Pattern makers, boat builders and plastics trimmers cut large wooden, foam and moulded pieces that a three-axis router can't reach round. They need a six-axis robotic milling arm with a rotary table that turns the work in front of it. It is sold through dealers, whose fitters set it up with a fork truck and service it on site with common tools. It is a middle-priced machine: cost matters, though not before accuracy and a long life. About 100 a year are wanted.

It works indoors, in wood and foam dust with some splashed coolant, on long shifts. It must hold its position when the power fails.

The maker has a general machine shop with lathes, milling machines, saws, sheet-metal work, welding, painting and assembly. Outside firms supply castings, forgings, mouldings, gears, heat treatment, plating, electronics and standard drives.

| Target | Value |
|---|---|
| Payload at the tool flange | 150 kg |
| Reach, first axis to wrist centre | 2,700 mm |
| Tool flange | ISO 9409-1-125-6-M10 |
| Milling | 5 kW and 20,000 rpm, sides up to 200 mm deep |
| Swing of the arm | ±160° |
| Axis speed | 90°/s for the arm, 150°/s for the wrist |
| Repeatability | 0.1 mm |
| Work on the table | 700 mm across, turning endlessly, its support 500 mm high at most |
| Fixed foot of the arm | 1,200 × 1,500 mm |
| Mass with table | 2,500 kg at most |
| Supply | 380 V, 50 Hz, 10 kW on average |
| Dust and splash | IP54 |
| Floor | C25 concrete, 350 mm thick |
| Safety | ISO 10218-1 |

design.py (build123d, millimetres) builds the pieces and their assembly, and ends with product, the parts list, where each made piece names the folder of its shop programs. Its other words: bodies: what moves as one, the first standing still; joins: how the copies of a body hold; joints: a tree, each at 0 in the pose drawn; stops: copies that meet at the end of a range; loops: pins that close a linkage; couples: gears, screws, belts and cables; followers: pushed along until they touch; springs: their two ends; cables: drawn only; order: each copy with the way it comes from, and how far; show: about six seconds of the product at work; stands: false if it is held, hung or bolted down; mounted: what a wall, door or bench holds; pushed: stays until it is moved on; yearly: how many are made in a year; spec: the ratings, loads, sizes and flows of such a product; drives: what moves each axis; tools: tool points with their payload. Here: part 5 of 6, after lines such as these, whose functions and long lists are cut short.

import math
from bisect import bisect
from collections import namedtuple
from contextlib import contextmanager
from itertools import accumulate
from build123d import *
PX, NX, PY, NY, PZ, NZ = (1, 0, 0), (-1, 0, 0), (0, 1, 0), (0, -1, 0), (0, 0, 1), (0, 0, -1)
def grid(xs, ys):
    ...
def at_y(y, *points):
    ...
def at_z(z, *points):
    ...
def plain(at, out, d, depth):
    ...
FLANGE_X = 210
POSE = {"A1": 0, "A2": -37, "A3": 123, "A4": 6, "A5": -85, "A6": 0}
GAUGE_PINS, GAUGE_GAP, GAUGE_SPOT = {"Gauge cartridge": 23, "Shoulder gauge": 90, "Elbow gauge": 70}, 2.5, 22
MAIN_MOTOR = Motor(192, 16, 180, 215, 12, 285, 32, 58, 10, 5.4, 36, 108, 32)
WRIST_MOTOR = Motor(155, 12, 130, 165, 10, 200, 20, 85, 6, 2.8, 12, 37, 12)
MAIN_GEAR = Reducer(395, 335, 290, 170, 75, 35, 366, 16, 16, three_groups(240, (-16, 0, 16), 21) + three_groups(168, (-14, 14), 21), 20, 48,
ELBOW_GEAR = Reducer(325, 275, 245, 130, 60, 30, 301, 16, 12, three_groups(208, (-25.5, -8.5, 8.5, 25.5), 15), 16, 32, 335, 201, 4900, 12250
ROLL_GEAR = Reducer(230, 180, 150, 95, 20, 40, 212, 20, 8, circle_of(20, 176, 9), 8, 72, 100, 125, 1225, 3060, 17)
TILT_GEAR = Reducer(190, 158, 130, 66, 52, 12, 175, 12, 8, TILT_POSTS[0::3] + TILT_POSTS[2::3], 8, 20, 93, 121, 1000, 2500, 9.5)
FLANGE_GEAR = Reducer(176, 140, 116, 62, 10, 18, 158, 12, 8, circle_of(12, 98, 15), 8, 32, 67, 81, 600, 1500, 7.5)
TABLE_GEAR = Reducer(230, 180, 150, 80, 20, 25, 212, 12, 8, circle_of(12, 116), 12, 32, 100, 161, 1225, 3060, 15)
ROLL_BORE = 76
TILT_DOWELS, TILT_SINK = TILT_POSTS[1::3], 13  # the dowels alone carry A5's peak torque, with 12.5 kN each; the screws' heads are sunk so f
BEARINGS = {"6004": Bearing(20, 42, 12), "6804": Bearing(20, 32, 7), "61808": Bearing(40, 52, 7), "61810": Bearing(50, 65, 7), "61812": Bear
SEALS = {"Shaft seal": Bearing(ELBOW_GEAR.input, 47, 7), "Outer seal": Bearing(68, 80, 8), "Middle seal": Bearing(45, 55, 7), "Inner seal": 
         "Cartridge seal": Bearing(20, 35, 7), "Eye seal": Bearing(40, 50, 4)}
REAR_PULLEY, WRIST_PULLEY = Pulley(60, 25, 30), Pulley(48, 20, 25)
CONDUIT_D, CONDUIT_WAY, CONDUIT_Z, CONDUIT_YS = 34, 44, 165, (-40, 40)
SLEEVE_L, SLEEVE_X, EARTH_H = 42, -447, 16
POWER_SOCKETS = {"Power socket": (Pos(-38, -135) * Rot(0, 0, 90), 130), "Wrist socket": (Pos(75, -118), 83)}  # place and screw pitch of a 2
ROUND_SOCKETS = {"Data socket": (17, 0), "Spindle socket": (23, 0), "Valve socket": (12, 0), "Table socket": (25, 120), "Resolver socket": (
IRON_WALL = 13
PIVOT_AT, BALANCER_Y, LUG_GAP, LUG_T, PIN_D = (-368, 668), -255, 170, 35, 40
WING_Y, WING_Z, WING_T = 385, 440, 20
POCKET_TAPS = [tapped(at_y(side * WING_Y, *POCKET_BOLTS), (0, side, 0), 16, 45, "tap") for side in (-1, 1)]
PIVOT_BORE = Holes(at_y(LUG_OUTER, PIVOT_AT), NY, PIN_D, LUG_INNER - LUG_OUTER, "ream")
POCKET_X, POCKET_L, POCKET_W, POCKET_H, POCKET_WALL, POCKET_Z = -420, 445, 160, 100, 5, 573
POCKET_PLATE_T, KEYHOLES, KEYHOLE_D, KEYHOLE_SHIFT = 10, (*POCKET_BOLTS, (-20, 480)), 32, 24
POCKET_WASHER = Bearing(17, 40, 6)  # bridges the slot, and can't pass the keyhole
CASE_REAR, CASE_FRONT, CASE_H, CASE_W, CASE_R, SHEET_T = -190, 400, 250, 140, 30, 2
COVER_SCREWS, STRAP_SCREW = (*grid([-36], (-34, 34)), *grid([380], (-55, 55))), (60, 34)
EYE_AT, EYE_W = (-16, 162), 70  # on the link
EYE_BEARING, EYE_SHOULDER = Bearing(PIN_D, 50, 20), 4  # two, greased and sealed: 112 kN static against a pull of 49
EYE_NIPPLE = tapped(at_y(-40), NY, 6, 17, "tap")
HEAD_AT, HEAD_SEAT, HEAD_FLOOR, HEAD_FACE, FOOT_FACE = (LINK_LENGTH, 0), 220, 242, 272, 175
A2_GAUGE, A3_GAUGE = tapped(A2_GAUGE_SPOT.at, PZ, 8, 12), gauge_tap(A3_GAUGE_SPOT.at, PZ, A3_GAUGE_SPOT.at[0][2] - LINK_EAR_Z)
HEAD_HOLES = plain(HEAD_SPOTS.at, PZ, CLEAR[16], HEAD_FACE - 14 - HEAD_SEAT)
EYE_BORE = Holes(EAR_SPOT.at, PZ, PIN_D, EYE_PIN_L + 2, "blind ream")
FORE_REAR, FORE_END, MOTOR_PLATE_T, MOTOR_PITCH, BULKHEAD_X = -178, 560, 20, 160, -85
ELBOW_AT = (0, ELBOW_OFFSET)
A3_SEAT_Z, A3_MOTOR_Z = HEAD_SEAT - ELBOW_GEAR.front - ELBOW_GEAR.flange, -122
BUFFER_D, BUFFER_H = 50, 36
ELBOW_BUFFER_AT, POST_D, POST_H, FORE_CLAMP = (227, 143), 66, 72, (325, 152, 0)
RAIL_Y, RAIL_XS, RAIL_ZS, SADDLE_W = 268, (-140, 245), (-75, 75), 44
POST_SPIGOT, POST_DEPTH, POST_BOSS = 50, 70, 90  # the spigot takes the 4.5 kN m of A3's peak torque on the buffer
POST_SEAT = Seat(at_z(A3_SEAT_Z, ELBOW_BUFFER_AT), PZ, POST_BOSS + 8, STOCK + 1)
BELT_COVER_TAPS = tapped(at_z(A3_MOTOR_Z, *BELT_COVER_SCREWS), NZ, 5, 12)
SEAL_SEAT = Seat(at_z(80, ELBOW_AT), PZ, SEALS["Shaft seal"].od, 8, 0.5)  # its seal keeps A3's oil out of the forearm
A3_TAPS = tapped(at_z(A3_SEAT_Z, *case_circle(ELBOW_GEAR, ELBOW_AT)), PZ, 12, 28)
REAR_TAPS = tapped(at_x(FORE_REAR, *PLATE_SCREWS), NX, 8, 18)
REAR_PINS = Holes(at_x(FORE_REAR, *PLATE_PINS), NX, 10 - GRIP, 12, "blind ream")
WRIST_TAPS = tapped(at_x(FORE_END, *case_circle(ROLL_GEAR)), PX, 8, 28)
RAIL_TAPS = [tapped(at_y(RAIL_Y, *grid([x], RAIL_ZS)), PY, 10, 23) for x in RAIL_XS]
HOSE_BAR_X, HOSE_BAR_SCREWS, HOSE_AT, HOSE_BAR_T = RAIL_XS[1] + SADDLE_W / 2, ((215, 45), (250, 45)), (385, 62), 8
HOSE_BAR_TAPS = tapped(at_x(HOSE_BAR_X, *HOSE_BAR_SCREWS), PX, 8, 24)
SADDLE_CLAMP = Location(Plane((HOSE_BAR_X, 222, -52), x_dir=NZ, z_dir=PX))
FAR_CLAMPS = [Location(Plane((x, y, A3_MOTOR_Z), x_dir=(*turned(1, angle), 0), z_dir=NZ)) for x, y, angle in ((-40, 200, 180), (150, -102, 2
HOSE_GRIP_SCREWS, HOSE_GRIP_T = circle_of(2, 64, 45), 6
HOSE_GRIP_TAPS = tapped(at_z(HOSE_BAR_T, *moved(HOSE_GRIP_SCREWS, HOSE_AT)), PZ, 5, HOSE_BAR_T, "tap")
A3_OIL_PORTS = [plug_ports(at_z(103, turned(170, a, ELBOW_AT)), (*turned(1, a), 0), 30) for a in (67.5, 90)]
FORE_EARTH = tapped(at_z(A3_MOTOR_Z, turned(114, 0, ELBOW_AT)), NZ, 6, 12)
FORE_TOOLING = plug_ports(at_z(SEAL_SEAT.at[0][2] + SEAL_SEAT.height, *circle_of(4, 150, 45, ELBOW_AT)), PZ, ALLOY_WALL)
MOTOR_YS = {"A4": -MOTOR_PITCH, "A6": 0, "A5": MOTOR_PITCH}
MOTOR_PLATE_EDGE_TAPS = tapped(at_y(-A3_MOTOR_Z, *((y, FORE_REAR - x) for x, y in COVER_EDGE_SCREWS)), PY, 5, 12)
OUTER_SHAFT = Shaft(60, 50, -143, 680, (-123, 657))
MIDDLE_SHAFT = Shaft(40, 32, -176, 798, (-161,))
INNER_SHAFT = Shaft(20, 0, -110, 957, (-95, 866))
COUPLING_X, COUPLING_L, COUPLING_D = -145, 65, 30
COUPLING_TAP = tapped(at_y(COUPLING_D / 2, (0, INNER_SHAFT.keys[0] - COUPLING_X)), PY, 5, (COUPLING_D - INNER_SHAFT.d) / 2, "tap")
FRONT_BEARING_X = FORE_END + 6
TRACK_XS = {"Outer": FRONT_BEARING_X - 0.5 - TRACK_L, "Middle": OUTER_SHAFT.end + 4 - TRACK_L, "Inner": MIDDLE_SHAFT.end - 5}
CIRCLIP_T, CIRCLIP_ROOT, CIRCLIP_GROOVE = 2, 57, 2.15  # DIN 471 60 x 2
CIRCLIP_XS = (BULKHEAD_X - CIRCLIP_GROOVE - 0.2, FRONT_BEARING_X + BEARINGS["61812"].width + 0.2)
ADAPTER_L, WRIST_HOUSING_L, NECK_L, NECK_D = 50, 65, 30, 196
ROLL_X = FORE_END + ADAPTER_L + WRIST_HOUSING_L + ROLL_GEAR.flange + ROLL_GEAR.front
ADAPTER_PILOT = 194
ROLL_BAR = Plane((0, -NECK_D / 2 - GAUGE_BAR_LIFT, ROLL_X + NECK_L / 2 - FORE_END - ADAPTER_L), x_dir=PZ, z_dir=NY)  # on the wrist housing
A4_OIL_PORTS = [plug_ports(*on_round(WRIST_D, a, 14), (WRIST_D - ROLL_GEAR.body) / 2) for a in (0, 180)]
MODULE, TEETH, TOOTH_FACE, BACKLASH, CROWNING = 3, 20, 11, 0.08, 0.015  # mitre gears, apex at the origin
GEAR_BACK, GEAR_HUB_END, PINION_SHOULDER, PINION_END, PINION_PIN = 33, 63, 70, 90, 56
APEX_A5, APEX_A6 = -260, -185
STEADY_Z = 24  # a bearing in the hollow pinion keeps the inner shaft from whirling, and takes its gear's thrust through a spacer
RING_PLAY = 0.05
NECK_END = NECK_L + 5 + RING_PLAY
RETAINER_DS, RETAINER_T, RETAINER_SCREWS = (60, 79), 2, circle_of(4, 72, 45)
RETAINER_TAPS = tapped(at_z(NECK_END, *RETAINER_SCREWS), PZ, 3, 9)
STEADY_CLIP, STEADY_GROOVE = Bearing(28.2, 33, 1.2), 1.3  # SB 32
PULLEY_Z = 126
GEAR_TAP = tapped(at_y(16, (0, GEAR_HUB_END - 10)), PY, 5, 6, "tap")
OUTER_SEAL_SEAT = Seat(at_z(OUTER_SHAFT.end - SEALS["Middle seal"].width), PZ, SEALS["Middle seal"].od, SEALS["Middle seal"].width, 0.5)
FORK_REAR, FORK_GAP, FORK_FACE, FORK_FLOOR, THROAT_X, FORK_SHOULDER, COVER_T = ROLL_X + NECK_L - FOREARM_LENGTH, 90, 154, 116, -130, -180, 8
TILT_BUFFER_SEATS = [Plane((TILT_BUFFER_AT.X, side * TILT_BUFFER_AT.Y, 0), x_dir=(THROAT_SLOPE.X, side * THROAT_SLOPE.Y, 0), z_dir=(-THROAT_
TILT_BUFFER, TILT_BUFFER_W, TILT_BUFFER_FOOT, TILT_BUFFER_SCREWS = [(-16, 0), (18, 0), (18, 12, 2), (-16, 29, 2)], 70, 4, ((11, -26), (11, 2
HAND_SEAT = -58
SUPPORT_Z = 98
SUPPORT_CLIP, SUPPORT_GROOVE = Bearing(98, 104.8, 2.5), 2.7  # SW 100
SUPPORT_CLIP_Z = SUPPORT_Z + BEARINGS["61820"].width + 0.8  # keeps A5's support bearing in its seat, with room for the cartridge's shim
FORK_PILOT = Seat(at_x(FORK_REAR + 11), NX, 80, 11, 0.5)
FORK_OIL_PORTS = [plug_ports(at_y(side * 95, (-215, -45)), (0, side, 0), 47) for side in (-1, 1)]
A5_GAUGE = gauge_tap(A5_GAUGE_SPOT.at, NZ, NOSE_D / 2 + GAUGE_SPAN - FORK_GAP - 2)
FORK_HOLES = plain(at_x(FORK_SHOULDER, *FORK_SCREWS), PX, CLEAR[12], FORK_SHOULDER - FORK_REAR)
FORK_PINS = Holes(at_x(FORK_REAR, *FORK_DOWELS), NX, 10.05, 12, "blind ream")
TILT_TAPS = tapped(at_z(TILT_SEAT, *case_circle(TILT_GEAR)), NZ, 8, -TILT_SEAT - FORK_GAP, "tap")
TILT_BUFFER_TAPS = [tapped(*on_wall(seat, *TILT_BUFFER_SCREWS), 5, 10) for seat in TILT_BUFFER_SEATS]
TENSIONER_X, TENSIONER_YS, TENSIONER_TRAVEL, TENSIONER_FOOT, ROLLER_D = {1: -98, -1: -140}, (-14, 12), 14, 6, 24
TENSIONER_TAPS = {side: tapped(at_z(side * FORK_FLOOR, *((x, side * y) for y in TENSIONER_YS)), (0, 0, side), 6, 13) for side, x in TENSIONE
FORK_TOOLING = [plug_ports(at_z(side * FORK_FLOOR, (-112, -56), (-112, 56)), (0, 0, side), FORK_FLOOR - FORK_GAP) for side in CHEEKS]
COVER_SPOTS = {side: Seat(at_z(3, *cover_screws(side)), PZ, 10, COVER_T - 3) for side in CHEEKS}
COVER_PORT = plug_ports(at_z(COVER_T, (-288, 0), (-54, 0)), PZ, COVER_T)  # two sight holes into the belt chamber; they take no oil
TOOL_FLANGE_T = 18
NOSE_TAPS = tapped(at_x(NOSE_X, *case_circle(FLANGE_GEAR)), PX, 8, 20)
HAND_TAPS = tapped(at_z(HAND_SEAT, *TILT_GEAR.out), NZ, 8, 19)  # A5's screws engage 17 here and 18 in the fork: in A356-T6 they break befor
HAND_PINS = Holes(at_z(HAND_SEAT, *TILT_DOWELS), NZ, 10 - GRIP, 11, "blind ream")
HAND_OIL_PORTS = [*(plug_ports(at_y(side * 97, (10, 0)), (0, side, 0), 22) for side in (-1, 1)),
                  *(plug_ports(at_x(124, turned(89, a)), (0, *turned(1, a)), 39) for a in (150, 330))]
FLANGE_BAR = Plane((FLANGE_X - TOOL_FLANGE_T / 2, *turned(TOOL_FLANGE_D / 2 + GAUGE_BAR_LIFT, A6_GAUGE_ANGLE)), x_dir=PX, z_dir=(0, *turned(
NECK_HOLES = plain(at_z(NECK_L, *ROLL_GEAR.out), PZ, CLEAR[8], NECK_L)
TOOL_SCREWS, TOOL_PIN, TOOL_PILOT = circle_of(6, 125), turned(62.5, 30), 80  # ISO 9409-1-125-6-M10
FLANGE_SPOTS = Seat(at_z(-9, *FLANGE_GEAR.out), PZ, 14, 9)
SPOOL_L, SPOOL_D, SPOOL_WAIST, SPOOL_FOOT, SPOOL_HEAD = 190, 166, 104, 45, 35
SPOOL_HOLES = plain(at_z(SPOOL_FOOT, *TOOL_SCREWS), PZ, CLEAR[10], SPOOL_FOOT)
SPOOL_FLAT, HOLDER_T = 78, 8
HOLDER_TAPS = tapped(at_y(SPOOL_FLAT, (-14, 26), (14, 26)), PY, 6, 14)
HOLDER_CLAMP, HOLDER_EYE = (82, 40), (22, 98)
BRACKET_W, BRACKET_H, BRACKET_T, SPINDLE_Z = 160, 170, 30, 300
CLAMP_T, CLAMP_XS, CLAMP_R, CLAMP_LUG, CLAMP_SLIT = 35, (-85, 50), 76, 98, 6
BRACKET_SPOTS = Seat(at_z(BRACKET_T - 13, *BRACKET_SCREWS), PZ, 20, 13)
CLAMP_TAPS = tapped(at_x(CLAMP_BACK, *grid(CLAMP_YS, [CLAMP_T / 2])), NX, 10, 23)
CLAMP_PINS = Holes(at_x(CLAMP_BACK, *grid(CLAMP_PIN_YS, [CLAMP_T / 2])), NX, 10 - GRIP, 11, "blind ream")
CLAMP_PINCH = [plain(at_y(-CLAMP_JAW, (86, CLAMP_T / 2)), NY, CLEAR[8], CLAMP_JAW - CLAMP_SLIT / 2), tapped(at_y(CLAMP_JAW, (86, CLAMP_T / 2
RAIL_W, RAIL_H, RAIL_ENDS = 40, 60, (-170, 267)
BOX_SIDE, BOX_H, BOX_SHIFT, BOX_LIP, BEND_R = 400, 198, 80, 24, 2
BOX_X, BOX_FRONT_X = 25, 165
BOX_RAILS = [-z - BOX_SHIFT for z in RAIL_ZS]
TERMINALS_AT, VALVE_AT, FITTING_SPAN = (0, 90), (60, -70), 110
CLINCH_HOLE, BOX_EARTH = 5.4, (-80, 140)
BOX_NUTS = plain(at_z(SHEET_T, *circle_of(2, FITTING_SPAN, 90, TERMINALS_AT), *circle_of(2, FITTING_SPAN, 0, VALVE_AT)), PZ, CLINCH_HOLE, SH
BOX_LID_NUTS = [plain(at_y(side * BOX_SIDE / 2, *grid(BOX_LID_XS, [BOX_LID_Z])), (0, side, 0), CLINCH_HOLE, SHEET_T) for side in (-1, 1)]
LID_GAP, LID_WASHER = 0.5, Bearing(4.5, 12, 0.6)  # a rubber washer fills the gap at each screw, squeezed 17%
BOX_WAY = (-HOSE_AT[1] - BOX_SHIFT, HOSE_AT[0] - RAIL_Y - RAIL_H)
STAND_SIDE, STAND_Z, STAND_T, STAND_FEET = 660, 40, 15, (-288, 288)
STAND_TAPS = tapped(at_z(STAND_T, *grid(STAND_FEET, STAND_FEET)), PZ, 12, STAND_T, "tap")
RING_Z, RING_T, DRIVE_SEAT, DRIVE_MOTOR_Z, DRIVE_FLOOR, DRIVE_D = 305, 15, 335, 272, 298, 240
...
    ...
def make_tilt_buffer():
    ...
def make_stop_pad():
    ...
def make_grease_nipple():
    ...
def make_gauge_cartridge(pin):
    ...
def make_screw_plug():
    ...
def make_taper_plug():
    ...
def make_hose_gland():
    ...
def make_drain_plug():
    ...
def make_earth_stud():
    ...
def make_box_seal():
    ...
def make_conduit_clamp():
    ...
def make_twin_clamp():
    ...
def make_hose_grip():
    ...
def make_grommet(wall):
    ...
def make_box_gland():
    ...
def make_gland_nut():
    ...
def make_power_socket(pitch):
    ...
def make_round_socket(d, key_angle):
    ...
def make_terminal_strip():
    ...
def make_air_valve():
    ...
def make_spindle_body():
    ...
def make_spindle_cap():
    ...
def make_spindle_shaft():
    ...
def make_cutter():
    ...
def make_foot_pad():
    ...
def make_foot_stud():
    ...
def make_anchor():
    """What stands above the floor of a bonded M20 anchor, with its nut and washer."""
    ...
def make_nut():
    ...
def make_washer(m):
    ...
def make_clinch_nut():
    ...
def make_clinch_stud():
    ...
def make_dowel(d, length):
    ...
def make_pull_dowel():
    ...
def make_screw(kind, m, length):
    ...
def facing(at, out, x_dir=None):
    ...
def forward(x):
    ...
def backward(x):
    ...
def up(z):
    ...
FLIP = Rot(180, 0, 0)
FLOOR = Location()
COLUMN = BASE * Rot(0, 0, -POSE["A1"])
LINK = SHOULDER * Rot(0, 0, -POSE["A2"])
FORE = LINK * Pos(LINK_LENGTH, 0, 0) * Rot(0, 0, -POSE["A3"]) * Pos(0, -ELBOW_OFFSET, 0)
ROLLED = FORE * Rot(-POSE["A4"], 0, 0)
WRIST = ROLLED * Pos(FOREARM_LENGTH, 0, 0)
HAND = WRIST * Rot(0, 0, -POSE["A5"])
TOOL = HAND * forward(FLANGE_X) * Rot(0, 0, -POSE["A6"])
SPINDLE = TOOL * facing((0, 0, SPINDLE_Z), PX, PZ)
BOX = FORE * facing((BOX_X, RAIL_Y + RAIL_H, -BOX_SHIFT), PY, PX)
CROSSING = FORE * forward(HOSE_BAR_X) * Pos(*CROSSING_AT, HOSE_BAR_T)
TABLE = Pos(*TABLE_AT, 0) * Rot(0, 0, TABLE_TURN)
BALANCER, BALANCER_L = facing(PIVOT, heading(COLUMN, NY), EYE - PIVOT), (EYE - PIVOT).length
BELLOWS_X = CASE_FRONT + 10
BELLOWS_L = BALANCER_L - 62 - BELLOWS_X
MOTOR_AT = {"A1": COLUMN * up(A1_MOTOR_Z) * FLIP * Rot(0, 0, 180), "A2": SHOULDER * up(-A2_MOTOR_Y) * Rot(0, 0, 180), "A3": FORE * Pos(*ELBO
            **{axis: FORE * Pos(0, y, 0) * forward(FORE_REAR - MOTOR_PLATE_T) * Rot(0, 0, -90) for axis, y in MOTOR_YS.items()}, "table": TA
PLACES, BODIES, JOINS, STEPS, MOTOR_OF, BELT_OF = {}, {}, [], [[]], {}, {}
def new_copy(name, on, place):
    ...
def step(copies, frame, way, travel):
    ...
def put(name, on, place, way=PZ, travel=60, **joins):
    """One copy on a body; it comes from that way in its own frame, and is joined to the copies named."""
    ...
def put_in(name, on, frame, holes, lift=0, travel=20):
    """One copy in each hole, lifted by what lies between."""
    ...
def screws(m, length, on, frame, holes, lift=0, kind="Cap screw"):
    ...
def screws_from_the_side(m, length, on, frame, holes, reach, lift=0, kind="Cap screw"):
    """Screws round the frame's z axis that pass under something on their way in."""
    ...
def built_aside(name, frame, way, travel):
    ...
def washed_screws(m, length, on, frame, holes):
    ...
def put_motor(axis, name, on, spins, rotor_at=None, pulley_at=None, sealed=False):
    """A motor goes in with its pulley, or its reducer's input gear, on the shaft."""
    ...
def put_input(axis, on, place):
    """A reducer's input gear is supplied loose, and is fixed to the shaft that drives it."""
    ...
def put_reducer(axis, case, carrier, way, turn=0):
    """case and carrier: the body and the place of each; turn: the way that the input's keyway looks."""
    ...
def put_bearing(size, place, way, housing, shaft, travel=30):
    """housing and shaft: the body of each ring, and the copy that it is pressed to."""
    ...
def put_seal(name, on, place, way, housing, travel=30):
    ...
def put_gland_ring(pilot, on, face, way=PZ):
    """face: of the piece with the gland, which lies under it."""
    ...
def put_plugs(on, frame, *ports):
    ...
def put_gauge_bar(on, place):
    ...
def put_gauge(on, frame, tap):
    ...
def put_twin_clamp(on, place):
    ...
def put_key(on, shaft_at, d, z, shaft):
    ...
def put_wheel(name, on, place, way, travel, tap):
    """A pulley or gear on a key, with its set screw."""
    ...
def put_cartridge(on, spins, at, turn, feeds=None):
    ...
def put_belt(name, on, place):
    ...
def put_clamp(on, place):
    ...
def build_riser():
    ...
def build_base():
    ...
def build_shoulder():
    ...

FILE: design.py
def build_counterbalance():
    eye_at = BALANCER * Pos(BALANCER_L, 0, 0)
    with built_aside("counterbalance", BALANCER, NX, 800):
        unit = [new_copy("Balancer cylinder", "cylinder", BALANCER), new_copy("Balancer rod", "rod", eye_at)]
        step(unit, BALANCER, PZ, 60)
        put("Bellows", "cylinder", BALANCER * forward(BELLOWS_X), travel=290, press=unit[0])
        for side in (FLOOR, FLIP):
            put("Bush", "cylinder", BALANCER * side * up(LUG_GAP / 2 - SHIM_T - 41), press=unit[0])
            put("Needle bearing", "rod", eye_at * side * up(EYE_SHOULDER), press=unit[1])
            put_seal("Eye seal", "rod", eye_at * side * up(30) * FLIP, NZ, unit[1])
        put_in("Grease nipple", "rod", eye_at, EYE_NIPPLE)
        put_in("Accumulator", "cylinder", BALANCER, CYLINDER_TAPS[2])
        for name, at in zip(("Fill valve", "Fill valve", "Pressure gauge"), CYLINDER_TAPS[3].at):
            put(name, "cylinder", BALANCER * facing(at, PX), travel=15)
        with built_aside("far cover", BALANCER, NZ, 160):  # TIG stitches inside
            cover = put("Balancer cover", "cylinder", BALANCER * up(-CASE_W / 2))
            put("Balancer end", "cylinder", BALANCER * backward(CASE_REAR), weld=cover)
        put("Balancer cover", "cylinder", BALANCER * FLIP * up(-CASE_W / 2), NZ, 90)
        put("Balancer strap", "cylinder", BALANCER * facing((STRAP_SCREW[0], CASE_H / 2 + SHEET_T, 0), NY, PX), NZ, 100)
        for holes in CYLINDER_TAPS[:2]:
            screws(6, 12, "cylinder", BALANCER, holes._replace(at=holes.at[:-1]), SHEET_T, "Button screw")
            screws(6, 12, "cylinder", BALANCER, holes._replace(at=holes.at[-1:]), 2 * SHEET_T, "Button screw")
    for side, way in ((FLOOR, PY), (FLIP, NY)):
        put("Shim", "column", BALANCER * side * up(LUG_GAP / 2 - SHIM_T), way, 160)
        put("Shim", "link", LINK * Pos(*EYE_AT, -BALANCER_Y) * side * up(EYE_W / 2 - SHIM_T), way, 90)
    pin_at = COLUMN * facing(PIVOT_BORE.at[0], NY)
    put("Pivot pin", "column", pin_at, travel=250)
    put("Pin washer", "column", pin_at * up(-PIVOT_BORE.depth) * FLIP, travel=20)
    put("Cap screw M10x30", "column", pin_at * up(-PIVOT_BORE.depth - WASHER_T) * FLIP, travel=32)
    put_in("Eye pin", "link", LINK, EYE_BORE, travel=150)
    screws(10, 170, "link", LINK, EYE_BORE, -2)
    for side, holes in zip((-1, 1), POCKET_TAPS):
        with built_aside(f"fork pocket {side:+}", COLUMN, holes.out, 40):  # MAG fillet welds
            plate = put("Pocket plate", "column", COLUMN * Location(side_view(side * (WING_Y + POCKET_PLATE_T / 2) + POCKET_PLATE_T / 2)))
            put("Fork pocket", "column", COLUMN * Pos(POCKET_X, side * (WING_Y + POCKET_PLATE_T + POCKET_W / 2), POCKET_Z), holes.out, weld=plate)
        put_in("Pocket washer", "column", COLUMN, holes, POCKET_PLATE_T)
        screws(16, 50, "column", COLUMN, holes, POCKET_PLATE_T + POCKET_WASHER.width, "Bolt")


def build_elbow():
    gear_at = FORE * Pos(*ELBOW_AT, HEAD_SEAT)
    with built_aside("forearm", FORE, NZ, 80):
        arm = put("Forearm", "forearm", FORE)
        put_seal("Shaft seal", "forearm", FORE * Pos(*SEAL_SEAT.at[0]), PZ, arm, 60)
        put_plugs("forearm", FORE, FORE_TOOLING)
        put_reducer("A3", ("forearm", gear_at), ("link", LINK * Pos(*HEAD_AT, HEAD_SEAT)), PZ, -90)
        screws(12, 55, "forearm", FORE, A3_TAPS, ELBOW_GEAR.flange)
    screws(16, 65, "link", LINK, HEAD_HOLES)
    put_plugs("forearm", FORE, *A3_OIL_PORTS)
    put_in("Elbow gauge", "link", LINK, A3_GAUGE, travel=75)
    put_in("Earth stud", "forearm", FORE, FORE_EARTH)
    put_motor("A3", "Main motor", "forearm", "A3 rotor")
    put_in("Buffer post", "forearm", FORE, POST_SEAT, travel=POST_DEPTH + 5)
    put_in("Buffer", "forearm", FORE, POST_SEAT, POST_H)
    screws(16, 200, "forearm", FORE, POST_SEAT, POST_H + BUFFER_H / 2)
    for at in (facing(FORE_CLAMP, PY, PZ), SADDLE_CLAMP, *FAR_CLAMPS):
        put_clamp("forearm", FORE * at)


def build_shafts():
    outer_at, inner_at, outer = FORE * forward(0), ROLLED * forward(0), ("outer shaft", "Outer shaft-1")
    put_bearing("61812", FORE * forward(BULKHEAD_X), NZ, ("forearm", "Forearm-1"), outer, 110)
    with built_aside("wrist adapter", FORE, PX, 60):
        adapter = put("Wrist adapter", "forearm", FORE * forward(FORE_END))
        put_seal("Outer seal", "forearm", FORE * forward(FORE_END + OUTER_SEAL_Z - SEALS["Outer seal"].width), NZ, adapter)
    with built_aside("outer shaft", outer_at, PZ, 770):  # each sleeve is warmed, and goes on over a film of sealant
        put("Outer shaft", "outer shaft", outer_at)
        put("Outer sleeve", "outer shaft", outer_at * up(TRACK_XS["Outer"]), travel=140, press=outer[1])
    put_bearing("61812", FORE * forward(FRONT_BEARING_X), PZ, ("forearm", adapter), outer, 120)
    for x, way in zip(CIRCLIP_XS, (NZ, PZ)):
        put("Circlip", "outer shaft", FORE * forward(x + (CIRCLIP_GROOVE - CIRCLIP_T) / 2), way, 110, snap=outer[1])
    for z in OUTER_SHAFT.keys:
        put_key("outer shaft", outer_at, OUTER_SHAFT.d, z, outer[1])
    put_input("A4", "outer shaft", FORE * forward(ROLL_X))
    put_seal("Middle seal", "outer shaft", outer_at * Pos(*OUTER_SEAL_SEAT.at[0]), PZ, outer[1], 60)
    housing_at = FORE * forward(FORE_END + ADAPTER_L)
    put_gland_ring(ADAPTER_PILOT, "forearm", housing_at)
    put("Wrist housing", "forearm", housing_at, travel=120)
    put_plugs("forearm", housing_at, *A4_OIL_PORTS)
    put_reducer("A4", ("forearm", FORE * forward(ROLL_X)), ("wrist", ROLLED * forward(ROLL_X)), PZ)
    screws(8, 180, "forearm", FORE, WRIST_TAPS, ROLL_X - ROLL_GEAR.front - FORE_END)
    put_gland_ring(ROLL_BORE, "wrist", ROLLED * forward(ROLL_X))
    neck = put("Wrist neck", "wrist", ROLLED * forward(ROLL_X))
    screws(8, 40, "wrist", ROLLED * forward(ROLL_X), NECK_HOLES)
    put_gauge(*put_gauge_bar("forearm", housing_at * Location(ROLL_BAR)))
    put_seal("Neck seal", "wrist", ROLLED * backward(ROLL_X + NECK_L - 4), NZ, neck)
    put_bearing("61808", FORE * forward(OUTER_SHAFT.start), NZ, outer, ("middle shaft", "Middle shaft-1"), 50)
    with built_aside("middle and inner shaft", inner_at, PZ, 960):
        middle, pinion_at, inner = put("Middle shaft", "middle shaft", inner_at), WRIST * backward(APEX_A5), ("inner shaft", "Inner shaft-1")
        put("Middle sleeve", "middle shaft", inner_at * up(TRACK_XS["Middle"]), travel=140, press=middle)
        # The pinion goes on over a film of sealant; its retainer later pushes the bearing's outer ring into the neck
        with built_aside("pinion with its bearing", pinion_at, NZ, 60):
            pinion = put("Hollow pinion", "middle shaft", pinion_at)
            put("Bearing retainer", "wrist", ROLLED * forward(ROLL_X + NECK_END), NZ, 30)
            put_bearing("61810", ROLLED * forward(ROLL_X + NECK_L - 2), NZ, ("wrist", neck), ("middle shaft", pinion))
        for side in (1, -1):
            pin = put("Dowel 6x10", "middle shaft", pinion_at * facing((16.5 * side, 0, PINION_PIN), (side, 0, 0)), travel=15, press=pinion)
            JOINS.append([pin, middle, "press"])
        put_seal("Inner seal", "middle shaft", pinion_at * up(PINION_FLOOR - 2) * FLIP, PZ, pinion)
        put_bearing("6804", pinion_at * up(STEADY_Z), NZ, ("middle shaft", pinion), inner)
        put("Steady snap ring", "middle shaft", pinion_at * up(STEADY_Z - RING_PLAY - STEADY_CLIP.width), NZ, 20, snap=pinion)
        with built_aside("inner shaft", inner_at, NZ, 1140):
            put("Inner shaft", "inner shaft", inner_at)
            put_key("inner shaft", inner_at, INNER_SHAFT.d, INNER_SHAFT.keys[0], inner[1])
            put_wheel("Coupling", "inner shaft", ROLLED * forward(COUPLING_X), NZ, 40, COUPLING_TAP)
        put("Gear spacer", "inner shaft", WRIST * backward(APEX_A6) * up(GEAR_HUB_END), NZ, 150)
        put_key("inner shaft", inner_at, INNER_SHAFT.d, INNER_SHAFT.keys[1], inner[1])
        put_wheel("Bevel gear", "inner shaft", WRIST * backward(APEX_A6), NZ, 110, GEAR_TAP)
        put_bearing("6804", ROLLED * forward(INNER_SHAFT.end - BEARINGS["6804"].width), PZ, ("wrist", "Wrist fork-1"), inner)
    screws(3, 8, "wrist", ROLLED * forward(ROLL_X), RETAINER_TAPS, RETAINER_T)
    put_key("middle shaft", inner_at, MIDDLE_SHAFT.d, MIDDLE_SHAFT.keys[0], middle)


def build_wrist():
    tilt_at, far_at, near_at = up(HAND_SEAT), WRIST * Pos(APEX_A5, 0, 0) * FLIP, WRIST * Pos(APEX_A6, 0, 0)
    mesh = 2.5 * 360 / TEETH  # a tooth opposite a gap
    for at in FORK_PINS.at:
        put("Dowel 10x20", "wrist", WRIST * facing(at, PX) * up(-10), travel=15, press="Wrist neck-1")
    put_gland_ring(FORK_PILOT.d, "wrist", WRIST * backward(FORK_REAR), NZ)
    fork = put("Wrist fork", "wrist", WRIST, PX, 210)
    washed_screws(12, 180, "wrist", WRIST, FORK_HOLES)
    put_plugs("wrist", WRIST, *FORK_OIL_PORTS, *FORK_TOOLING)
    for seat, taps in zip(TILT_BUFFER_SEATS, TILT_BUFFER_TAPS):
        put("Tilt buffer", "wrist", WRIST * Location(seat), travel=30)
        screws(5, 12, "wrist", WRIST, taps, TILT_BUFFER_FOOT, "Button screw")
    put_cartridge("wrist", "A5 cross shaft", far_at, mesh)
    put_cartridge("wrist", "A6 cross shaft", near_at, mesh)
    with built_aside("hand", WRIST, PX, 230):
        hand = put("Hand", "hand", HAND)
        for at in HAND_PINS.at:
            put("Dowel 10x20", "hand", HAND * facing(at, NZ) * up(-10), travel=15, press=hand)
        put_plugs("hand", HAND, *HAND_OIL_PORTS)
        flange_bar = put_gauge_bar("hand", HAND * Location(FLANGE_BAR))
    put_gauge("wrist", WRIST, A5_GAUGE)
    put_reducer("A5", ("wrist", WRIST * tilt_at), ("hand", HAND * tilt_at), NZ)
    screws(8, 30, "wrist", WRIST, TILT_TAPS, TILT_GEAR.flange)
    screws(8, 70, "hand", HAND, HAND_TAPS, TILT_GEAR.length - TILT_SINK)
    put_cartridge("hand", "A6 tilt shaft", HAND, POSE["A5"])
    put_bearing("61820", WRIST * up(SUPPORT_Z), PZ, ("wrist", fork), ("hand", "Cartridge-3"), 60)
    put("Support circlip", "hand", HAND * up(SUPPORT_CLIP_Z + (SUPPORT_GROOVE - SUPPORT_CLIP.width) / 2), snap="Cartridge-3")
    put_cartridge("hand", "A6 input", HAND * forward(0), mesh - POSE["A5"], "A6")
    for side, cheek in ((1, WRIST), (-1, WRIST * FLIP)):
        put("Tensioner", "wrist", cheek * Pos(TENSIONER_X[side], 0, FORK_FLOOR))
        screws(6, 16, "wrist", WRIST, TENSIONER_TAPS[side], TENSIONER_FOOT)
    for belt, first, second in (("Tilt belt", ("A5 cross shaft", far_at), ("A5 input", WRIST * FLIP)), ("Flange belt", ("A6 cross shaft", near_at), ("A6 tilt shaft", WRIST))):
        wheels = [put_wheel("Wrist pulley", on, at * Rot(0, 0, turn) * up(PULLEY_Z), PZ, 30, pulley_tap(WRIST_PULLEY, 20)) for (on, at), turn in ((first, mesh), (second, 0))]
        BELT_OF[first[0]] = {"drive": second[0], "between": wheels, "belt": put_belt(belt, "wrist", first[1] * up(PULLEY_Z))}
    for name, side, at in (("Near cover", 1, WRIST * up(FORK_FACE)), ("Far cover", -1, WRIST * FLIP * up(FORK_FACE))):
        put(name, "wrist", at)  # on a film of flange sealant
        screws(5, 12, "wrist", at, COVER_SPOTS[side])
    put_in("Screw plug", "wrist", WRIST * up(FORK_FACE), COVER_PORT)
    gear_at = HAND * forward(FLANGE_X - TOOL_FLANGE_T)
    put_reducer("A6", ("hand", gear_at), ("tool", TOOL * up(-TOOL_FLANGE_T)), PZ)
    screws(8, 35, "hand", HAND, NOSE_TAPS, FLANGE_GEAR.flange)
    put("Tool flange", "tool", TOOL)
    screws(8, 20, "tool", TOOL, FLANGE_SPOTS)
    put_gauge(*flange_bar)

def build_wrist_motors():
    stages = (("A4", "Outer pulley", "outer shaft", FORE, OUTER_SHAFT), ("A5", "Middle pulley", "middle shaft", ROLLED, MIDDLE_SHAFT))
    wheels = [put_wheel(name, on, frame * forward(shaft.start), NZ, 70, pulley_tap(REAR_PULLEY, shaft.d)) for _, name, on, frame, shaft in stages]
    for at in REAR_PINS.at:
        put("Dowel 10x20", "forearm", FORE * facing(at, NX) * up(-10), travel=15, press="Forearm-1")
    put("Motor plate", "forearm", FORE * backward(FORE_REAR))
    screws(8, 35, "forearm", FORE, REAR_TAPS, MOTOR_PLATE_T)
    put_motor("A6", "Wrist motor", "forearm", "inner shaft", ROLLED * forward(FORE_REAR - MOTOR_PLATE_T))
    for (axis, _, on, _, shaft), wheel in zip(stages, wheels):
        put_motor(axis, "Wrist motor", "forearm", f"{axis} rotor", pulley_at=MOTOR_AT[axis] * up(shaft.start - FORE_REAR + MOTOR_PLATE_T))
        belt = put_belt("Rear belt", "forearm", FORE * Pos(0, min(MOTOR_YS[axis], 0), 0) * forward(shaft.start))
        BELT_OF[f"{axis} rotor"] = {"drive": on, "between": [MOTOR_OF[axis]["pulley"], wheel], "belt": belt}
    put("Belt cover", "forearm", FORE * up(A3_MOTOR_Z - SHEET_T), NZ, 20)  # on a film of flange sealant
    screws(5, 12, "forearm", FORE, BELT_COVER_TAPS, SHEET_T, "Button screw")
    screws(5, 12, "forearm", FORE * backward(FORE_REAR), MOTOR_PLATE_EDGE_TAPS, SHEET_T, "Button screw")


def build_spindle():
    put("Dowel 10x20", "tool", TOOL * Pos(*TOOL_PIN, -10), press="Tool flange-1")
    put("Tool adapter", "tool", TOOL)
    screws_from_the_side(10, 55, "tool", TOOL, SPOOL_HOLES, 60)
    put("Hose holder", "tool", TOOL * Location(side_view(SPOOL_FLAT + HOLDER_T)), NZ, 20)
    screws(6, 20, "tool", TOOL, HOLDER_TAPS, HOLDER_T)
    put_clamp("tool", TOOL * facing(at_y(SPOOL_FLAT + HOLDER_T, HOLDER_CLAMP)[0], PY, PZ))
    put("Dowel 10x20", "tool", TOOL * Pos(*TOOL_PIN, SPOOL_L - 10), press="Tool adapter-1")
    with built_aside("bracket", TOOL, PZ, 30):
        put("Spindle plate", "tool", TOOL * up(SPOOL_L))
        clamps = []
        for z in CLAMP_XS:
            with built_aside(f"spindle clamp {len(clamps) + 1}", SPINDLE, PX, 30):
                clamps.append(put("Spindle clamp", "tool", SPINDLE * up(z)))
                for at in CLAMP_PINS.at:
                    put("Dowel 10x20", "tool", SPINDLE * up(z) * facing(at, NX) * up(-10), travel=15, press=clamps[-1])
            screws(10, 50, "tool", SPINDLE * up(z), CLAMP_TAPS, BRACKET_T)
    screws(12, 40, "tool", TOOL * up(SPOOL_L), BRACKET_SPOTS)
    unit = [new_copy(f"Spindle {part}", on, SPINDLE) for part, on in (("body", "tool"), ("cap", "tool"), ("shaft", "spindle"))]
    step(unit, SPINDLE, PZ, 360)
    for z, clamp in zip(CLAMP_XS, clamps):
        screws(8, 45, "tool", SPINDLE * up(z), CLAMP_PINCH[0])
        JOINS.append([clamp, unit[0], "clamp"])
    put("Cutter", "spindle", SPINDLE, NZ, press=unit[2])


def build_box():
    for z in RAIL_ZS:
        put("Box rail", "forearm", FORE * Pos(0, RAIL_Y, z), PY)
    screws(10, 80, "forearm", FORE, RAIL_TAPS[1], RAIL_H)
    ends = [BOX * Rot(0, 0, turn) * forward(BOX_SIDE / 2 - SHEET_T) for turn in (0, 180)]
    with built_aside("box", BOX, PZ, 40):  # TIG corner seams
        shell = put("Box body", "forearm", BOX)
        for holes in (BOX_NUTS, *BOX_LID_NUTS):
            for at in holes.at:
                put("Clinch nut M4", "forearm", BOX * facing(at, holes.out) * up(-SHEET_T) * FLIP, travel=5, press=shell)
        put("Clinch stud M4x12", "forearm", BOX * Pos(*BOX_EARTH), NZ, 15, press=shell)
        for at in ends:
            put("Box end", "forearm", at, travel=20, weld=shell)
    screws(10, 80, "forearm", FORE, RAIL_TAPS[0], RAIL_H + SHEET_T)
    screws(8, 20, "forearm", BOX, plain(at_z(SHEET_T, *grid([BOX_FRONT_X], BOX_RAILS)), PZ, 0, 0))
    for at in ends:
        put("Box gland", "forearm", at * Pos(*BOX_WAY, SHEET_T), travel=15)
        put("Gland nut", "forearm", at * Pos(*BOX_WAY) * FLIP, travel=15)
    for name, at in (("Terminal strip", TERMINALS_AT), ("Air valve", VALVE_AT)):
        put(name, "forearm", BOX * Pos(*at, SHEET_T), travel=BOX_H)
    screws(4, 10, "forearm", BOX, BOX_NUTS, 4, "Button screw")
    for holes in BOX_LID_NUTS:
        JOINS.extend([washer, shell, "glue"] for washer in put_in("Sealing washer", "forearm", BOX, holes))
    lid_at = BOX * up(BOX_H + SHEET_T) * FLIP
    with built_aside("box lid", BOX, PZ, 60):
        lid = put("Box lid", "forearm", lid_at)
        put("Clinch stud M4x12", "forearm", BOX * Pos(*BOX_EARTH, BOX_H + SHEET_T) * FLIP, NZ, 15, press=lid)
        put("Box seal", "forearm", lid_at * up(SHEET_T), glue=lid)
    for holes in BOX_LID_NUTS:
        screws(4, 8, "forearm", BOX, holes, SHEET_T + LID_GAP, "Button screw")
    put("Hose bar", "forearm", FORE * forward(HOSE_BAR_X), travel=20)
    put("Hose grip", "forearm", FORE * forward(HOSE_BAR_X) * Pos(*HOSE_AT, HOSE_BAR_T), travel=15)
    screws(5, 12, "forearm", FORE * forward(HOSE_BAR_X), HOSE_GRIP_TAPS, HOSE_GRIP_T)
    screws(8, 30, "forearm", FORE, HOSE_BAR_TAPS, HOSE_BAR_T)
    put_twin_clamp("forearm", CROSSING)


def build_table():
    with built_aside("table", TABLE, PZ, 30):
        plate = put("Table plate", "frame", TABLE * up(STAND_Z))  # MAG fillet welds
        pillar = put("Table column", "frame", TABLE, weld=plate)
        put("Table ring", "frame", TABLE * up(RING_Z), weld=pillar)
        for x, y, _ in STAND_TAPS.at:
            step([new_copy(name, "frame", TABLE * Pos(x, y, 0)) for name in ("Foot pad", "Foot stud")], TABLE, NZ, 80)
        put_in("Nut M12", "frame", TABLE * up(STAND_Z), STAND_TAPS, travel=60)
    put_in("Earth stud", "frame", TABLE * up(STAND_Z), TABLE_EARTH)
    gear_at = TABLE * up(TABLE_OUT_Z)
    with built_aside("table drive", TABLE, PZ, 290):
        put("Drive flange", "frame", TABLE)
        put_plugs("frame", TABLE, DRIVE_PORTS)
        put_reducer("table", ("frame", gear_at), ("platter", gear_at), PZ, 90)
        screws(8, 40, "frame", TABLE, DRIVE_TAPS, TABLE_GEAR.flange)
        put_motor("table", "Wrist motor", "frame", "table rotor", sealed=True)
    screws(8, 30, "frame", TABLE, DRIVE_HOLES)
    for name, at in zip(("Table socket", "Resolver socket"), PILLAR_SOCKETS.at):
        put(name, "frame", TABLE * facing(at, PILLAR_SOCKETS.out), travel=20)
    put("Table hatch", "frame", TABLE, PY, 30)  # once the leads are plugged in
    for taps in HATCH_TAPS:
        screws(5, 10, "frame", TABLE, taps, SHEET_T, "Button screw")
    put("Table hub", "platter", TABLE)
    put_gauge(*put_gauge_bar("frame", TABLE * Location(TABLE_BAR)))
    put("Platter", "platter", TABLE * up(PLATTER_Z))
    screws(12, 70, "platter", TABLE * up(PLATTER_Z), PLATTER_HOLES, kind="Flat screw")
    put("Workpiece", "platter", TABLE * Pos(*WORK_AT, PLATTER_Z + PLATTER_T))
    screws(8, 20, "platter", TABLE * up(PLATTER_Z), PLATTER_TAPS, 10)


for stage in (build_riser, build_base, build_shoulder, build_counterbalance, build_elbow, build_shafts, build_wrist, build_wrist_motors, build_spindle, build_box, build_table):
    stage()


def copies(name, piece):
    return [place * piece for place in PLACES[name]]


if __name__ == "__main__":
    assembly = Compound(children=[
        *copies("Floor plate", make_floor_plate()),  # Floor plate
        *copies("Anchor", make_anchor()),  # Anchor
        *copies("Riser foot", make_riser_foot()),  # Riser foot
        *copies("Riser tube", make_riser_tube()),  # Riser tube
        *copies("Riser top", make_riser_top()),  # Riser top
        *copies("Bolt M20x40", make_screw("Bolt", 20, 40)),  # Bolt M20x40
        *copies("Dowel 10x20", make_dowel(10, 20)),  # Dowel 10x20
        *copies("Base", make_base()),  # Base
        *copies("Stop lever", make_stop_lever()),  # Stop lever
        *copies("Stop pad", make_stop_pad()),  # Stop pad
        *copies("Button screw M5x10", make_screw("Button screw", 5, 10)),  # Button screw M5x10
        *copies("Pull dowel", make_pull_dowel()),  # Pull dowel
        *copies("Loop floor", make_loop_floor()),  # Loop floor
        *copies("Loop guide", make_loop_guide()),  # Loop guide
        *copies("Twin clamp", make_twin_clamp()),  # Twin clamp
        *copies("Cap screw M6x60", make_screw("Cap screw", 6, 60)),  # Cap screw M6x60
        *copies("Stud M12x40", round_part((0, -40), (12, -40, 1), (12, 0, 1), (0, 0))),  # Stud M12x40
        *copies("Gauge post", make_gauge_post()),  # Gauge post
        *copies("Shroud", make_shroud()),  # Shroud
        *copies("Shroud door", make_shroud_door()),  # Shroud door
        *copies("Button screw M6x12", make_screw("Button screw", 6, 12)),  # Button screw M6x12
        *copies("Column", make_column()),  # Column
        *copies("Main reducer case", make_reducer_case(MAIN_GEAR)),  # Main reducer case
        *copies("Main reducer bearings", make_reducer_bearings(MAIN_GEAR)),  # Main reducer bearings
        *copies("Main reducer seal", make_reducer_seal(MAIN_GEAR)),  # Main reducer seal
        *copies("Main reducer carrier", make_reducer_carrier(MAIN_GEAR)),  # Main reducer carrier
        *copies("Main reducer discs", make_reducer_discs(MAIN_GEAR)),  # Main reducer discs
        *copies("O-ring 330x3", make_o_ring(330, 3)),  # O-ring 330x3
        *copies("Cap screw M16x60", make_screw("Cap screw", 16, 60)),  # Cap screw M16x60
        *copies("Cap screw M20x70", make_screw("Cap screw", 20, 70)),  # Cap screw M20x70
        *copies("Bolt M24x100", make_screw("Bolt", 24, 100)),  # Bolt M24x100
        *copies("Taper plug", make_taper_plug()),  # Taper plug
        *copies("Main motor case", make_motor_case(MAIN_MOTOR)),  # Main motor case
        *copies("Main motor stator", make_motor_stator(MAIN_MOTOR)),  # Main motor stator
        *copies("Main motor bearings", make_motor_bearings(MAIN_MOTOR)),  # Main motor bearings
        *copies("Main motor brake", make_motor_brake(MAIN_MOTOR)),  # Main motor brake
        *copies("Main motor resolver", make_motor_resolver(MAIN_MOTOR)),  # Main motor resolver
        *copies("Main motor rotor", make_motor_rotor(MAIN_MOTOR)),  # Main motor rotor
        *copies("O-ring 180x2", make_o_ring(180, 2)),  # O-ring 180x2
        *copies("Main reducer input", make_reducer_input(MAIN_GEAR)),  # Main reducer input
        *copies("Set screw M5x6", make_screw("Set screw", 5, 6)),  # Set screw M5x6
        *copies("Cap screw M12x35", make_screw("Cap screw", 12, 35)),  # Cap screw M12x35
        *copies("Connector housing", make_connector_housing()),  # Connector housing
        *copies("Cap screw M10x30", make_screw("Cap screw", 10, 30)),  # Cap screw M10x30
        *copies("Conduit sleeve", ring_part(CONDUIT_D + 1, CONDUIT_WAY + 0.6, 0, SLEEVE_L)),  # Conduit sleeve
        *copies("Earth stud", make_earth_stud()),  # Earth stud
        *copies("Resolver board", make_resolver_board()),  # Resolver board
        *copies("Cap screw M3x8", make_screw("Cap screw", 3, 8)),  # Cap screw M3x8
        *copies("Power socket", make_power_socket(POWER_SOCKETS["Power socket"][1])),  # Power socket
        *copies("Wrist socket", make_power_socket(POWER_SOCKETS["Wrist socket"][1])),  # Wrist socket
        *copies("Cap screw M4x12", make_screw("Cap screw", 4, 12)),  # Cap screw M4x12
        *copies("Data socket", make_round_socket(*ROUND_SOCKETS["Data socket"])),  # Data socket
        *copies("Spindle socket", make_round_socket(*ROUND_SOCKETS["Spindle socket"])),  # Spindle socket
        *copies("Valve socket", make_round_socket(*ROUND_SOCKETS["Valve socket"])),  # Valve socket
        *copies("Screw plug", make_screw_plug()),  # Screw plug
        *copies("Hose gland", make_hose_gland()),  # Hose gland
        *copies("Drain plug", make_drain_plug()),  # Drain plug
        *copies("Rating plate", make_rating_plate()),  # Rating plate
        *copies("Button screw M4x8", make_screw("Button screw", 4, 8)),  # Button screw M4x8
        *copies("Housing gasket", make_housing_gasket()),  # Housing gasket
        *copies("Housing lid", make_housing_lid()),  # Housing lid
        *copies("Button screw M5x12", make_screw("Button screw", 5, 12)),  # Button screw M5x12
        *copies("Buffer", make_buffer()),  # Buffer
        *copies("Shoulder buffer", make_shoulder_buffer()),  # Shoulder buffer
        *copies("Cap screw M8x60", make_screw("Cap screw", 8, 60)),  # Cap screw M8x60
        *copies("Gauge cartridge", make_gauge_cartridge(GAUGE_PINS["Gauge cartridge"])),  # Gauge cartridge
        *copies("Shoulder gauge", make_gauge_cartridge(GAUGE_PINS["Shoulder gauge"])),  # Shoulder gauge
        *copies("Elbow gauge", make_gauge_cartridge(GAUGE_PINS["Elbow gauge"])),  # Elbow gauge
        *copies("Gauge bar", make_gauge_bar()),  # Gauge bar
        *copies("Cap screw M5x16", make_screw("Cap screw", 5, 16)),  # Cap screw M5x16
        *copies("Deck grommet", make_grommet(IRON_WALL)),  # Deck grommet
        *copies("Conduit clamp", make_conduit_clamp()),  # Conduit clamp
        *copies("Cap screw M6x16", make_screw("Cap screw", 6, 16)),  # Cap screw M6x16
        *copies("Link arm", make_link_arm()),  # Link arm
        *copies("Balancer cylinder", make_balancer_cylinder()),  # Balancer cylinder
        *copies("Balancer rod", make_balancer_rod()),  # Balancer rod
        *copies("Bellows", make_bellows(BELLOWS_L)),  # Bellows
        *copies("Bush", ring_part(PIN_D, PIN_D + 4, 0, 40)),  # Bush
        *copies("Needle bearing", ring_part(EYE_BEARING.bore, EYE_BEARING.od, 0, EYE_BEARING.width)),  # Needle bearing
        *copies("Eye seal", make_shaft_seal(SEALS["Eye seal"])),  # Eye seal
        *copies("Grease nipple", make_grease_nipple()),  # Grease nipple
        *copies("Accumulator", make_accumulator()),  # Accumulator
        *copies("Pressure gauge", make_pressure_gauge()),  # Pressure gauge
        *copies("Fill valve", make_fill_valve()),  # Fill valve
        *copies("Balancer cover", make_balancer_cover()),  # Balancer cover
        *copies("Balancer end", make_balancer_end()),  # Balancer end
        *copies("Balancer strap", make_balancer_strap()),  # Balancer strap
        *copies("Shim", ring_part(PIN_D + 0.1, SHIM_D, 0, SHIM_T)),  # Shim
        *copies("Pivot pin", make_pivot_pin()),  # Pivot pin
        *copies("Pin washer", make_pin_washer()),  # Pin washer
        *copies("Eye pin", make_eye_pin()),  # Eye pin
        *copies("Cap screw M10x170", make_screw("Cap screw", 10, 170)),  # Cap screw M10x170
        *copies("Pocket plate", make_pocket_plate()),  # Pocket plate
        *copies("Fork pocket", make_fork_pocket()),  # Fork pocket
        *copies("Pocket washer", ring_part(POCKET_WASHER.bore, POCKET_WASHER.od, 0, POCKET_WASHER.width)),  # Pocket washer
        *copies("Bolt M16x50", make_screw("Bolt", 16, 50)),  # Bolt M16x50
        *copies("Forearm", make_forearm()),  # Forearm
        *copies("Shaft seal", make_shaft_seal(SEALS["Shaft seal"])),  # Shaft seal
        *copies("Elbow reducer case", make_reducer_case(ELBOW_GEAR)),  # Elbow reducer case
        *copies("Elbow reducer bearings", make_reducer_bearings(ELBOW_GEAR)),  # Elbow reducer bearings
        *copies("Elbow reducer seal", make_reducer_seal(ELBOW_GEAR)),  # Elbow reducer seal
        *copies("Elbow reducer carrier", make_reducer_carrier(ELBOW_GEAR)),  # Elbow reducer carrier
        *copies("Elbow reducer discs", make_reducer_discs(ELBOW_GEAR)),  # Elbow reducer discs
        *copies("O-ring 270x3", make_o_ring(270, 3)),  # O-ring 270x3
        *copies("Cap screw M12x55", make_screw("Cap screw", 12, 55)),  # Cap screw M12x55
        *copies("Cap screw M16x65", make_screw("Cap screw", 16, 65)),  # Cap screw M16x65
        *copies("Elbow reducer input", make_reducer_input(ELBOW_GEAR)),  # Elbow reducer input
        *copies("Buffer post", make_buffer_post()),  # Buffer post
        *copies("Cap screw M16x200", make_screw("Cap screw", 16, 200)),  # Cap screw M16x200
        *copies("Bearing 61812 outer", make_outer_ring(BEARINGS["61812"])),  # Bearing 61812 outer
        *copies("Bearing 61812 inner", make_inner_ring(BEARINGS["61812"])),  # Bearing 61812 inner
        *copies("Wrist adapter", make_wrist_adapter()),  # Wrist adapter
        *copies("Outer shaft", make_outer_shaft()),  # Outer shaft
        *copies("Outer sleeve", make_outer_sleeve()),  # Outer sleeve
        *copies("Circlip", make_circlip(CIRCLIP_ROOT, CIRCLIP_ROOT + 11.6, CIRCLIP_T)),  # Circlip
        *copies("Support circlip", make_circlip(*SUPPORT_CLIP)),  # Support circlip
        *copies("Steady snap ring", make_circlip(*STEADY_CLIP)),  # Steady snap ring
        *copies("Key", make_key()),  # Key
        *copies("Roll reducer input", make_reducer_input(ROLL_GEAR)),  # Roll reducer input
        *copies("Wrist housing", make_wrist_housing()),  # Wrist housing
        *copies("Outer seal", make_shaft_seal(SEALS["Outer seal"])),  # Outer seal
        *copies("Middle seal", make_shaft_seal(SEALS["Middle seal"])),  # Middle seal
        *copies("Inner seal", make_shaft_seal(SEALS["Inner seal"])),  # Inner seal
        *copies("Neck seal", make_shaft_seal(SEALS["Neck seal"])),  # Neck seal
        *copies("O-ring 194x2", make_o_ring(194, 2)),  # O-ring 194x2
        *copies("O-ring 76x2", make_o_ring(76, 2)),  # O-ring 76x2
        *copies("O-ring 80x2", make_o_ring(80, 2)),  # O-ring 80x2
        *copies("Roll reducer case", make_reducer_case(ROLL_GEAR)),  # Roll reducer case
        *copies("Roll reducer bearings", make_reducer_bearings(ROLL_GEAR)),  # Roll reducer bearings
        *copies("Roll reducer seal", make_reducer_seal(ROLL_GEAR)),  # Roll reducer seal
        *copies("Roll reducer carrier", make_reducer_carrier(ROLL_GEAR)),  # Roll reducer carrier
        *copies("Roll reducer discs", make_reducer_discs(ROLL_GEAR)),  # Roll reducer discs
        *copies("O-ring 175x3", make_o_ring(175, 3)),  # O-ring 175x3
        *copies("Cap screw M8x180", make_screw("Cap screw", 8, 180)),  # Cap screw M8x180
        *copies("Wrist neck", make_wrist_neck()),  # Wrist neck
        *copies("Bearing retainer", make_bearing_retainer()),  # Bearing retainer
        *copies("Cap screw M8x40", make_screw("Cap screw", 8, 40)),  # Cap screw M8x40
        *copies("Bearing 61810 outer", make_outer_ring(BEARINGS["61810"])),  # Bearing 61810 outer
        *copies("Bearing 61810 inner", make_inner_ring(BEARINGS["61810"])),  # Bearing 61810 inner
        *copies("Bearing 61808 outer", make_outer_ring(BEARINGS["61808"])),  # Bearing 61808 outer
        *copies("Bearing 61808 inner", make_inner_ring(BEARINGS["61808"])),  # Bearing 61808 inner
        *copies("Middle shaft", make_middle_shaft()),  # Middle shaft
        *copies("Middle sleeve", make_middle_sleeve()),  # Middle sleeve
        *copies("Hollow pinion", make_hollow_pinion()),  # Hollow pinion
        *copies("Dowel 6x10", make_dowel(6, 10)),  # Dowel 6x10
        *copies("Bearing 6804 outer", make_outer_ring(BEARINGS["6804"])),  # Bearing 6804 outer
        *copies("Bearing 6804 inner", make_inner_ring(BEARINGS["6804"])),  # Bearing 6804 inner
        *copies("Inner shaft", make_inner_shaft()),  # Inner shaft
        *copies("Coupling", make_coupling()),  # Coupling
        *copies("Set screw M5x5", make_screw("Set screw", 5, 5)),  # Set screw M5x5
        *copies("Gear spacer", make_gear_spacer()),  # Gear spacer
        *copies("Bevel gear", make_bevel_gear()),  # Bevel gear
        *copies("Wrist fork", make_wrist_fork()),  # Wrist fork
        *copies("Washer M12", make_washer(12)),  # Washer M12
        *copies("Cap screw M12x180", make_screw("Cap screw", 12, 180)),  # Cap screw M12x180
        *copies("Tilt buffer", make_tilt_buffer()),  # Tilt buffer
        *copies("Cartridge", make_cartridge()),  # Cartridge
        *copies("Mesh shim", make_mesh_shim()),  # Mesh shim
        *copies("O-ring 63x2", make_o_ring(63, 2)),  # O-ring 63x2
        *copies("Cartridge seal", make_shaft_seal(SEALS["Cartridge seal"])),  # Cartridge seal
        *copies("Bearing 6004 outer", make_outer_ring(BEARINGS["6004"])),  # Bearing 6004 outer
        *copies("Bearing 6004 inner", make_inner_ring(BEARINGS["6004"])),  # Bearing 6004 inner
        *copies("Bevel shaft", make_bevel_shaft()),  # Bevel shaft
        *copies("Cap screw M6x40", make_screw("Cap screw", 6, 40)),  # Cap screw M6x40
        *copies("Hand", make_hand()),  # Hand
        *copies("Tilt reducer case", make_reducer_case(TILT_GEAR)),  # Tilt reducer case
        *copies("Tilt reducer bearings", make_reducer_bearings(TILT_GEAR)),  # Tilt reducer bearings
        *copies("Tilt reducer seal", make_reducer_seal(TILT_GEAR)),  # Tilt reducer seal
        *copies("Tilt reducer carrier", make_reducer_carrier(TILT_GEAR)),  # Tilt reducer carrier
        *copies("Tilt reducer discs", make_reducer_discs(TILT_GEAR)),  # Tilt reducer discs
        *copies("Tilt reducer input", make_reducer_input(TILT_GEAR)),  # Tilt reducer input
        *copies("O-ring 153x3", make_o_ring(153, 3)),  # O-ring 153x3
        *copies("Cap screw M8x70", make_screw("Cap screw", 8, 70)),  # Cap screw M8x70
        *copies("Bearing 61820 outer", make_outer_ring(BEARINGS["61820"])),  # Bearing 61820 outer
        *copies("Bearing 61820 inner", make_inner_ring(BEARINGS["61820"])),  # Bearing 61820 inner
        *copies("Flange reducer input", make_reducer_input(FLANGE_GEAR)),  # Flange reducer input
        *copies("Tensioner", make_tensioner()),  # Tensioner
        *copies("Wrist pulley", make_pulley(WRIST_PULLEY, 20)),  # Wrist pulley
        *copies("Tilt belt", make_belt(WRIST_PULLEY, -APEX_A5)),  # Tilt belt
        *copies("Flange belt", make_belt(WRIST_PULLEY, -APEX_A6)),  # Flange belt
        *copies("Near cover", make_near_cover()),  # Near cover
        *copies("Cap screw M5x12", make_screw("Cap screw", 5, 12)),  # Cap screw M5x12
        *copies("Far cover", make_far_cover()),  # Far cover
        *copies("Flange reducer case", make_reducer_case(FLANGE_GEAR)),  # Flange reducer case
        *copies("Flange reducer bearings", make_reducer_bearings(FLANGE_GEAR)),  # Flange reducer bearings
        *copies("Flange reducer seal", make_reducer_seal(FLANGE_GEAR)),  # Flange reducer seal
        *copies("Flange reducer carrier", make_reducer_carrier(FLANGE_GEAR)),  # Flange reducer carrier
        *copies("Flange reducer discs", make_reducer_discs(FLANGE_GEAR)),  # Flange reducer discs
        *copies("O-ring 135x3", make_o_ring(135, 3)),  # O-ring 135x3
        *copies("Cap screw M8x35", make_screw("Cap screw", 8, 35)),  # Cap screw M8x35
        *copies("Tool flange", make_tool_flange()),  # Tool flange
        *copies("Cap screw M8x20", make_screw("Cap screw", 8, 20)),  # Cap screw M8x20
        *copies("Outer pulley", make_pulley(REAR_PULLEY, OUTER_SHAFT.d)),  # Outer pulley
        *copies("Middle pulley", make_pulley(REAR_PULLEY, MIDDLE_SHAFT.d)),  # Middle pulley
        *copies("Motor plate", make_motor_plate()),  # Motor plate
        *copies("Wrist motor case", make_motor_case(WRIST_MOTOR)),  # Wrist motor case
        *copies("Wrist motor stator", make_motor_stator(WRIST_MOTOR)),  # Wrist motor stator
        *copies("Wrist motor bearings", make_motor_bearings(WRIST_MOTOR)),  # Wrist motor bearings
        *copies("Wrist motor brake", make_motor_brake(WRIST_MOTOR)),  # Wrist motor brake
        *copies("Wrist motor resolver", make_motor_resolver(WRIST_MOTOR)),  # Wrist motor resolver
        *copies("Wrist motor rotor", make_motor_rotor(WRIST_MOTOR)),  # Wrist motor rotor
        *copies("Cap screw M10x25", make_screw("Cap screw", 10, 25)),  # Cap screw M10x25
        *copies("Motor pulley", make_pulley(REAR_PULLEY, WRIST_MOTOR.shaft, flanged=False)),  # Motor pulley
        *copies("Washer M8", make_washer(8)),  # Washer M8
        *copies("Cap screw M8x30", make_screw("Cap screw", 8, 30)),  # Cap screw M8x30
        *copies("Rear belt", make_belt(REAR_PULLEY, MOTOR_PITCH)),  # Rear belt
        *copies("Belt cover", make_belt_cover()),  # Belt cover
        *copies("Tool adapter", make_tool_adapter()),  # Tool adapter
        *copies("Cap screw M10x55", make_screw("Cap screw", 10, 55)),  # Cap screw M10x55
        *copies("Hose holder", make_hose_holder()),  # Hose holder
        *copies("Cap screw M6x20", make_screw("Cap screw", 6, 20)),  # Cap screw M6x20
        *copies("Spindle plate", make_spindle_plate()),  # Spindle plate
        *copies("Spindle clamp", make_spindle_clamp()),  # Spindle clamp
        *copies("Cap screw M10x50", make_screw("Cap screw", 10, 50)),  # Cap screw M10x50
        *copies("Cap screw M12x40", make_screw("Cap screw", 12, 40)),  # Cap screw M12x40
        *copies("Spindle body", make_spindle_body()),  # Spindle body
        *copies("Spindle cap", make_spindle_cap()),  # Spindle cap
        *copies("Spindle shaft", make_spindle_shaft()),  # Spindle shaft
        *copies("Cap screw M8x45", make_screw("Cap screw", 8, 45)),  # Cap screw M8x45
        *copies("Cutter", make_cutter()),  # Cutter
        *copies("Box rail", make_box_rail()),  # Box rail
        *copies("Cap screw M10x80", make_screw("Cap screw", 10, 80)),  # Cap screw M10x80
        *copies("Box body", make_box_body()),  # Box body
        *copies("Clinch nut M4", make_clinch_nut()),  # Clinch nut M4
        *copies("Clinch stud M4x12", make_clinch_stud()),  # Clinch stud M4x12
        *copies("Box end", make_box_end()),  # Box end
        *copies("Box gland", make_box_gland()),  # Box gland
        *copies("Gland nut", make_gland_nut()),  # Gland nut
        *copies("Terminal strip", make_terminal_strip()),  # Terminal strip
        *copies("Air valve", make_air_valve()),  # Air valve
        *copies("Button screw M4x10", make_screw("Button screw", 4, 10)),  # Button screw M4x10
        *copies("Sealing washer", ring_part(LID_WASHER.bore, LID_WASHER.od, 0, LID_WASHER.width)),  # Sealing washer
        *copies("Box lid", make_box_lid()),  # Box lid
        *copies("Box seal", make_box_seal()),  # Box seal
        *copies("Hose bar", make_hose_bar()),  # Hose bar
        *copies("Hose grip", make_hose_grip()),  # Hose grip
        *copies("Table plate", make_table_plate()),  # Table plate
        *copies("Table column", make_table_column()),  # Table column
        *copies("Table ring", make_table_ring()),  # Table ring
        *copies("Foot pad", make_foot_pad()),  # Foot pad
        *copies("Foot stud", make_foot_stud()),  # Foot stud
        *copies("Nut M12", make_nut()),  # Nut M12
        *copies("Drive flange", make_drive_flange()),  # Drive flange
        *copies("Table reducer case", make_reducer_case(TABLE_GEAR)),  # Table reducer case
        *copies("Table reducer bearings", make_reducer_bearings(TABLE_GEAR)),  # Table reducer bearings

        *copies("Table reducer seal", make_reducer_seal(TABLE_GEAR)),  # Table reducer seal
        *copies("Table reducer carrier", make_reducer_carrier(TABLE_GEAR)),  # Table reducer carrier
        *copies("Table reducer discs", make_reducer_discs(TABLE_GEAR)),  # Table reducer discs
        *copies("O-ring 130x2", make_o_ring(130, 2)),  # O-ring 130x2
        *copies("Table reducer input", make_reducer_input(TABLE_GEAR)),  # Table reducer input
        *copies("Table socket", make_round_socket(*ROUND_SOCKETS["Table socket"])),  # Table socket
        *copies("Resolver socket", make_round_socket(*ROUND_SOCKETS["Resolver socket"])),  # Resolver socket
        *copies("Table hatch", make_table_hatch()),  # Table hatch
        *copies("Table hub", make_table_hub()),  # Table hub
        *copies("Platter", make_platter()),  # Platter
        *copies("Flat screw M12x70", make_screw("Flat screw", 12, 70)),  # Flat screw M12x70
        *copies("Workpiece", make_workpiece()),  # Workpiece
    ])

# ---------------------------------------------------------------- the product

ORANGE, TAN, BLACK, CREAM = "#c2603f paint", "#cf8a52 paint", "#25272b paint", "#d8d4c2 paint"
S235, DC01, IRON, CAST_ALLOY, ALLOY, C45, CHROME_MOLY, CASE_STEEL = ("mild steel S235", "steel DC01", "ductile iron", "aluminium A356", "aluminium 6061-T6", "steel C45", "alloy steel 42CrMo4",
                                                                     "case-hardening steel 16MnCr5")
S355, BEARING_STEEL, EPDM = "structural steel S355", "bearing steel 100Cr6", "rubber EPDM"
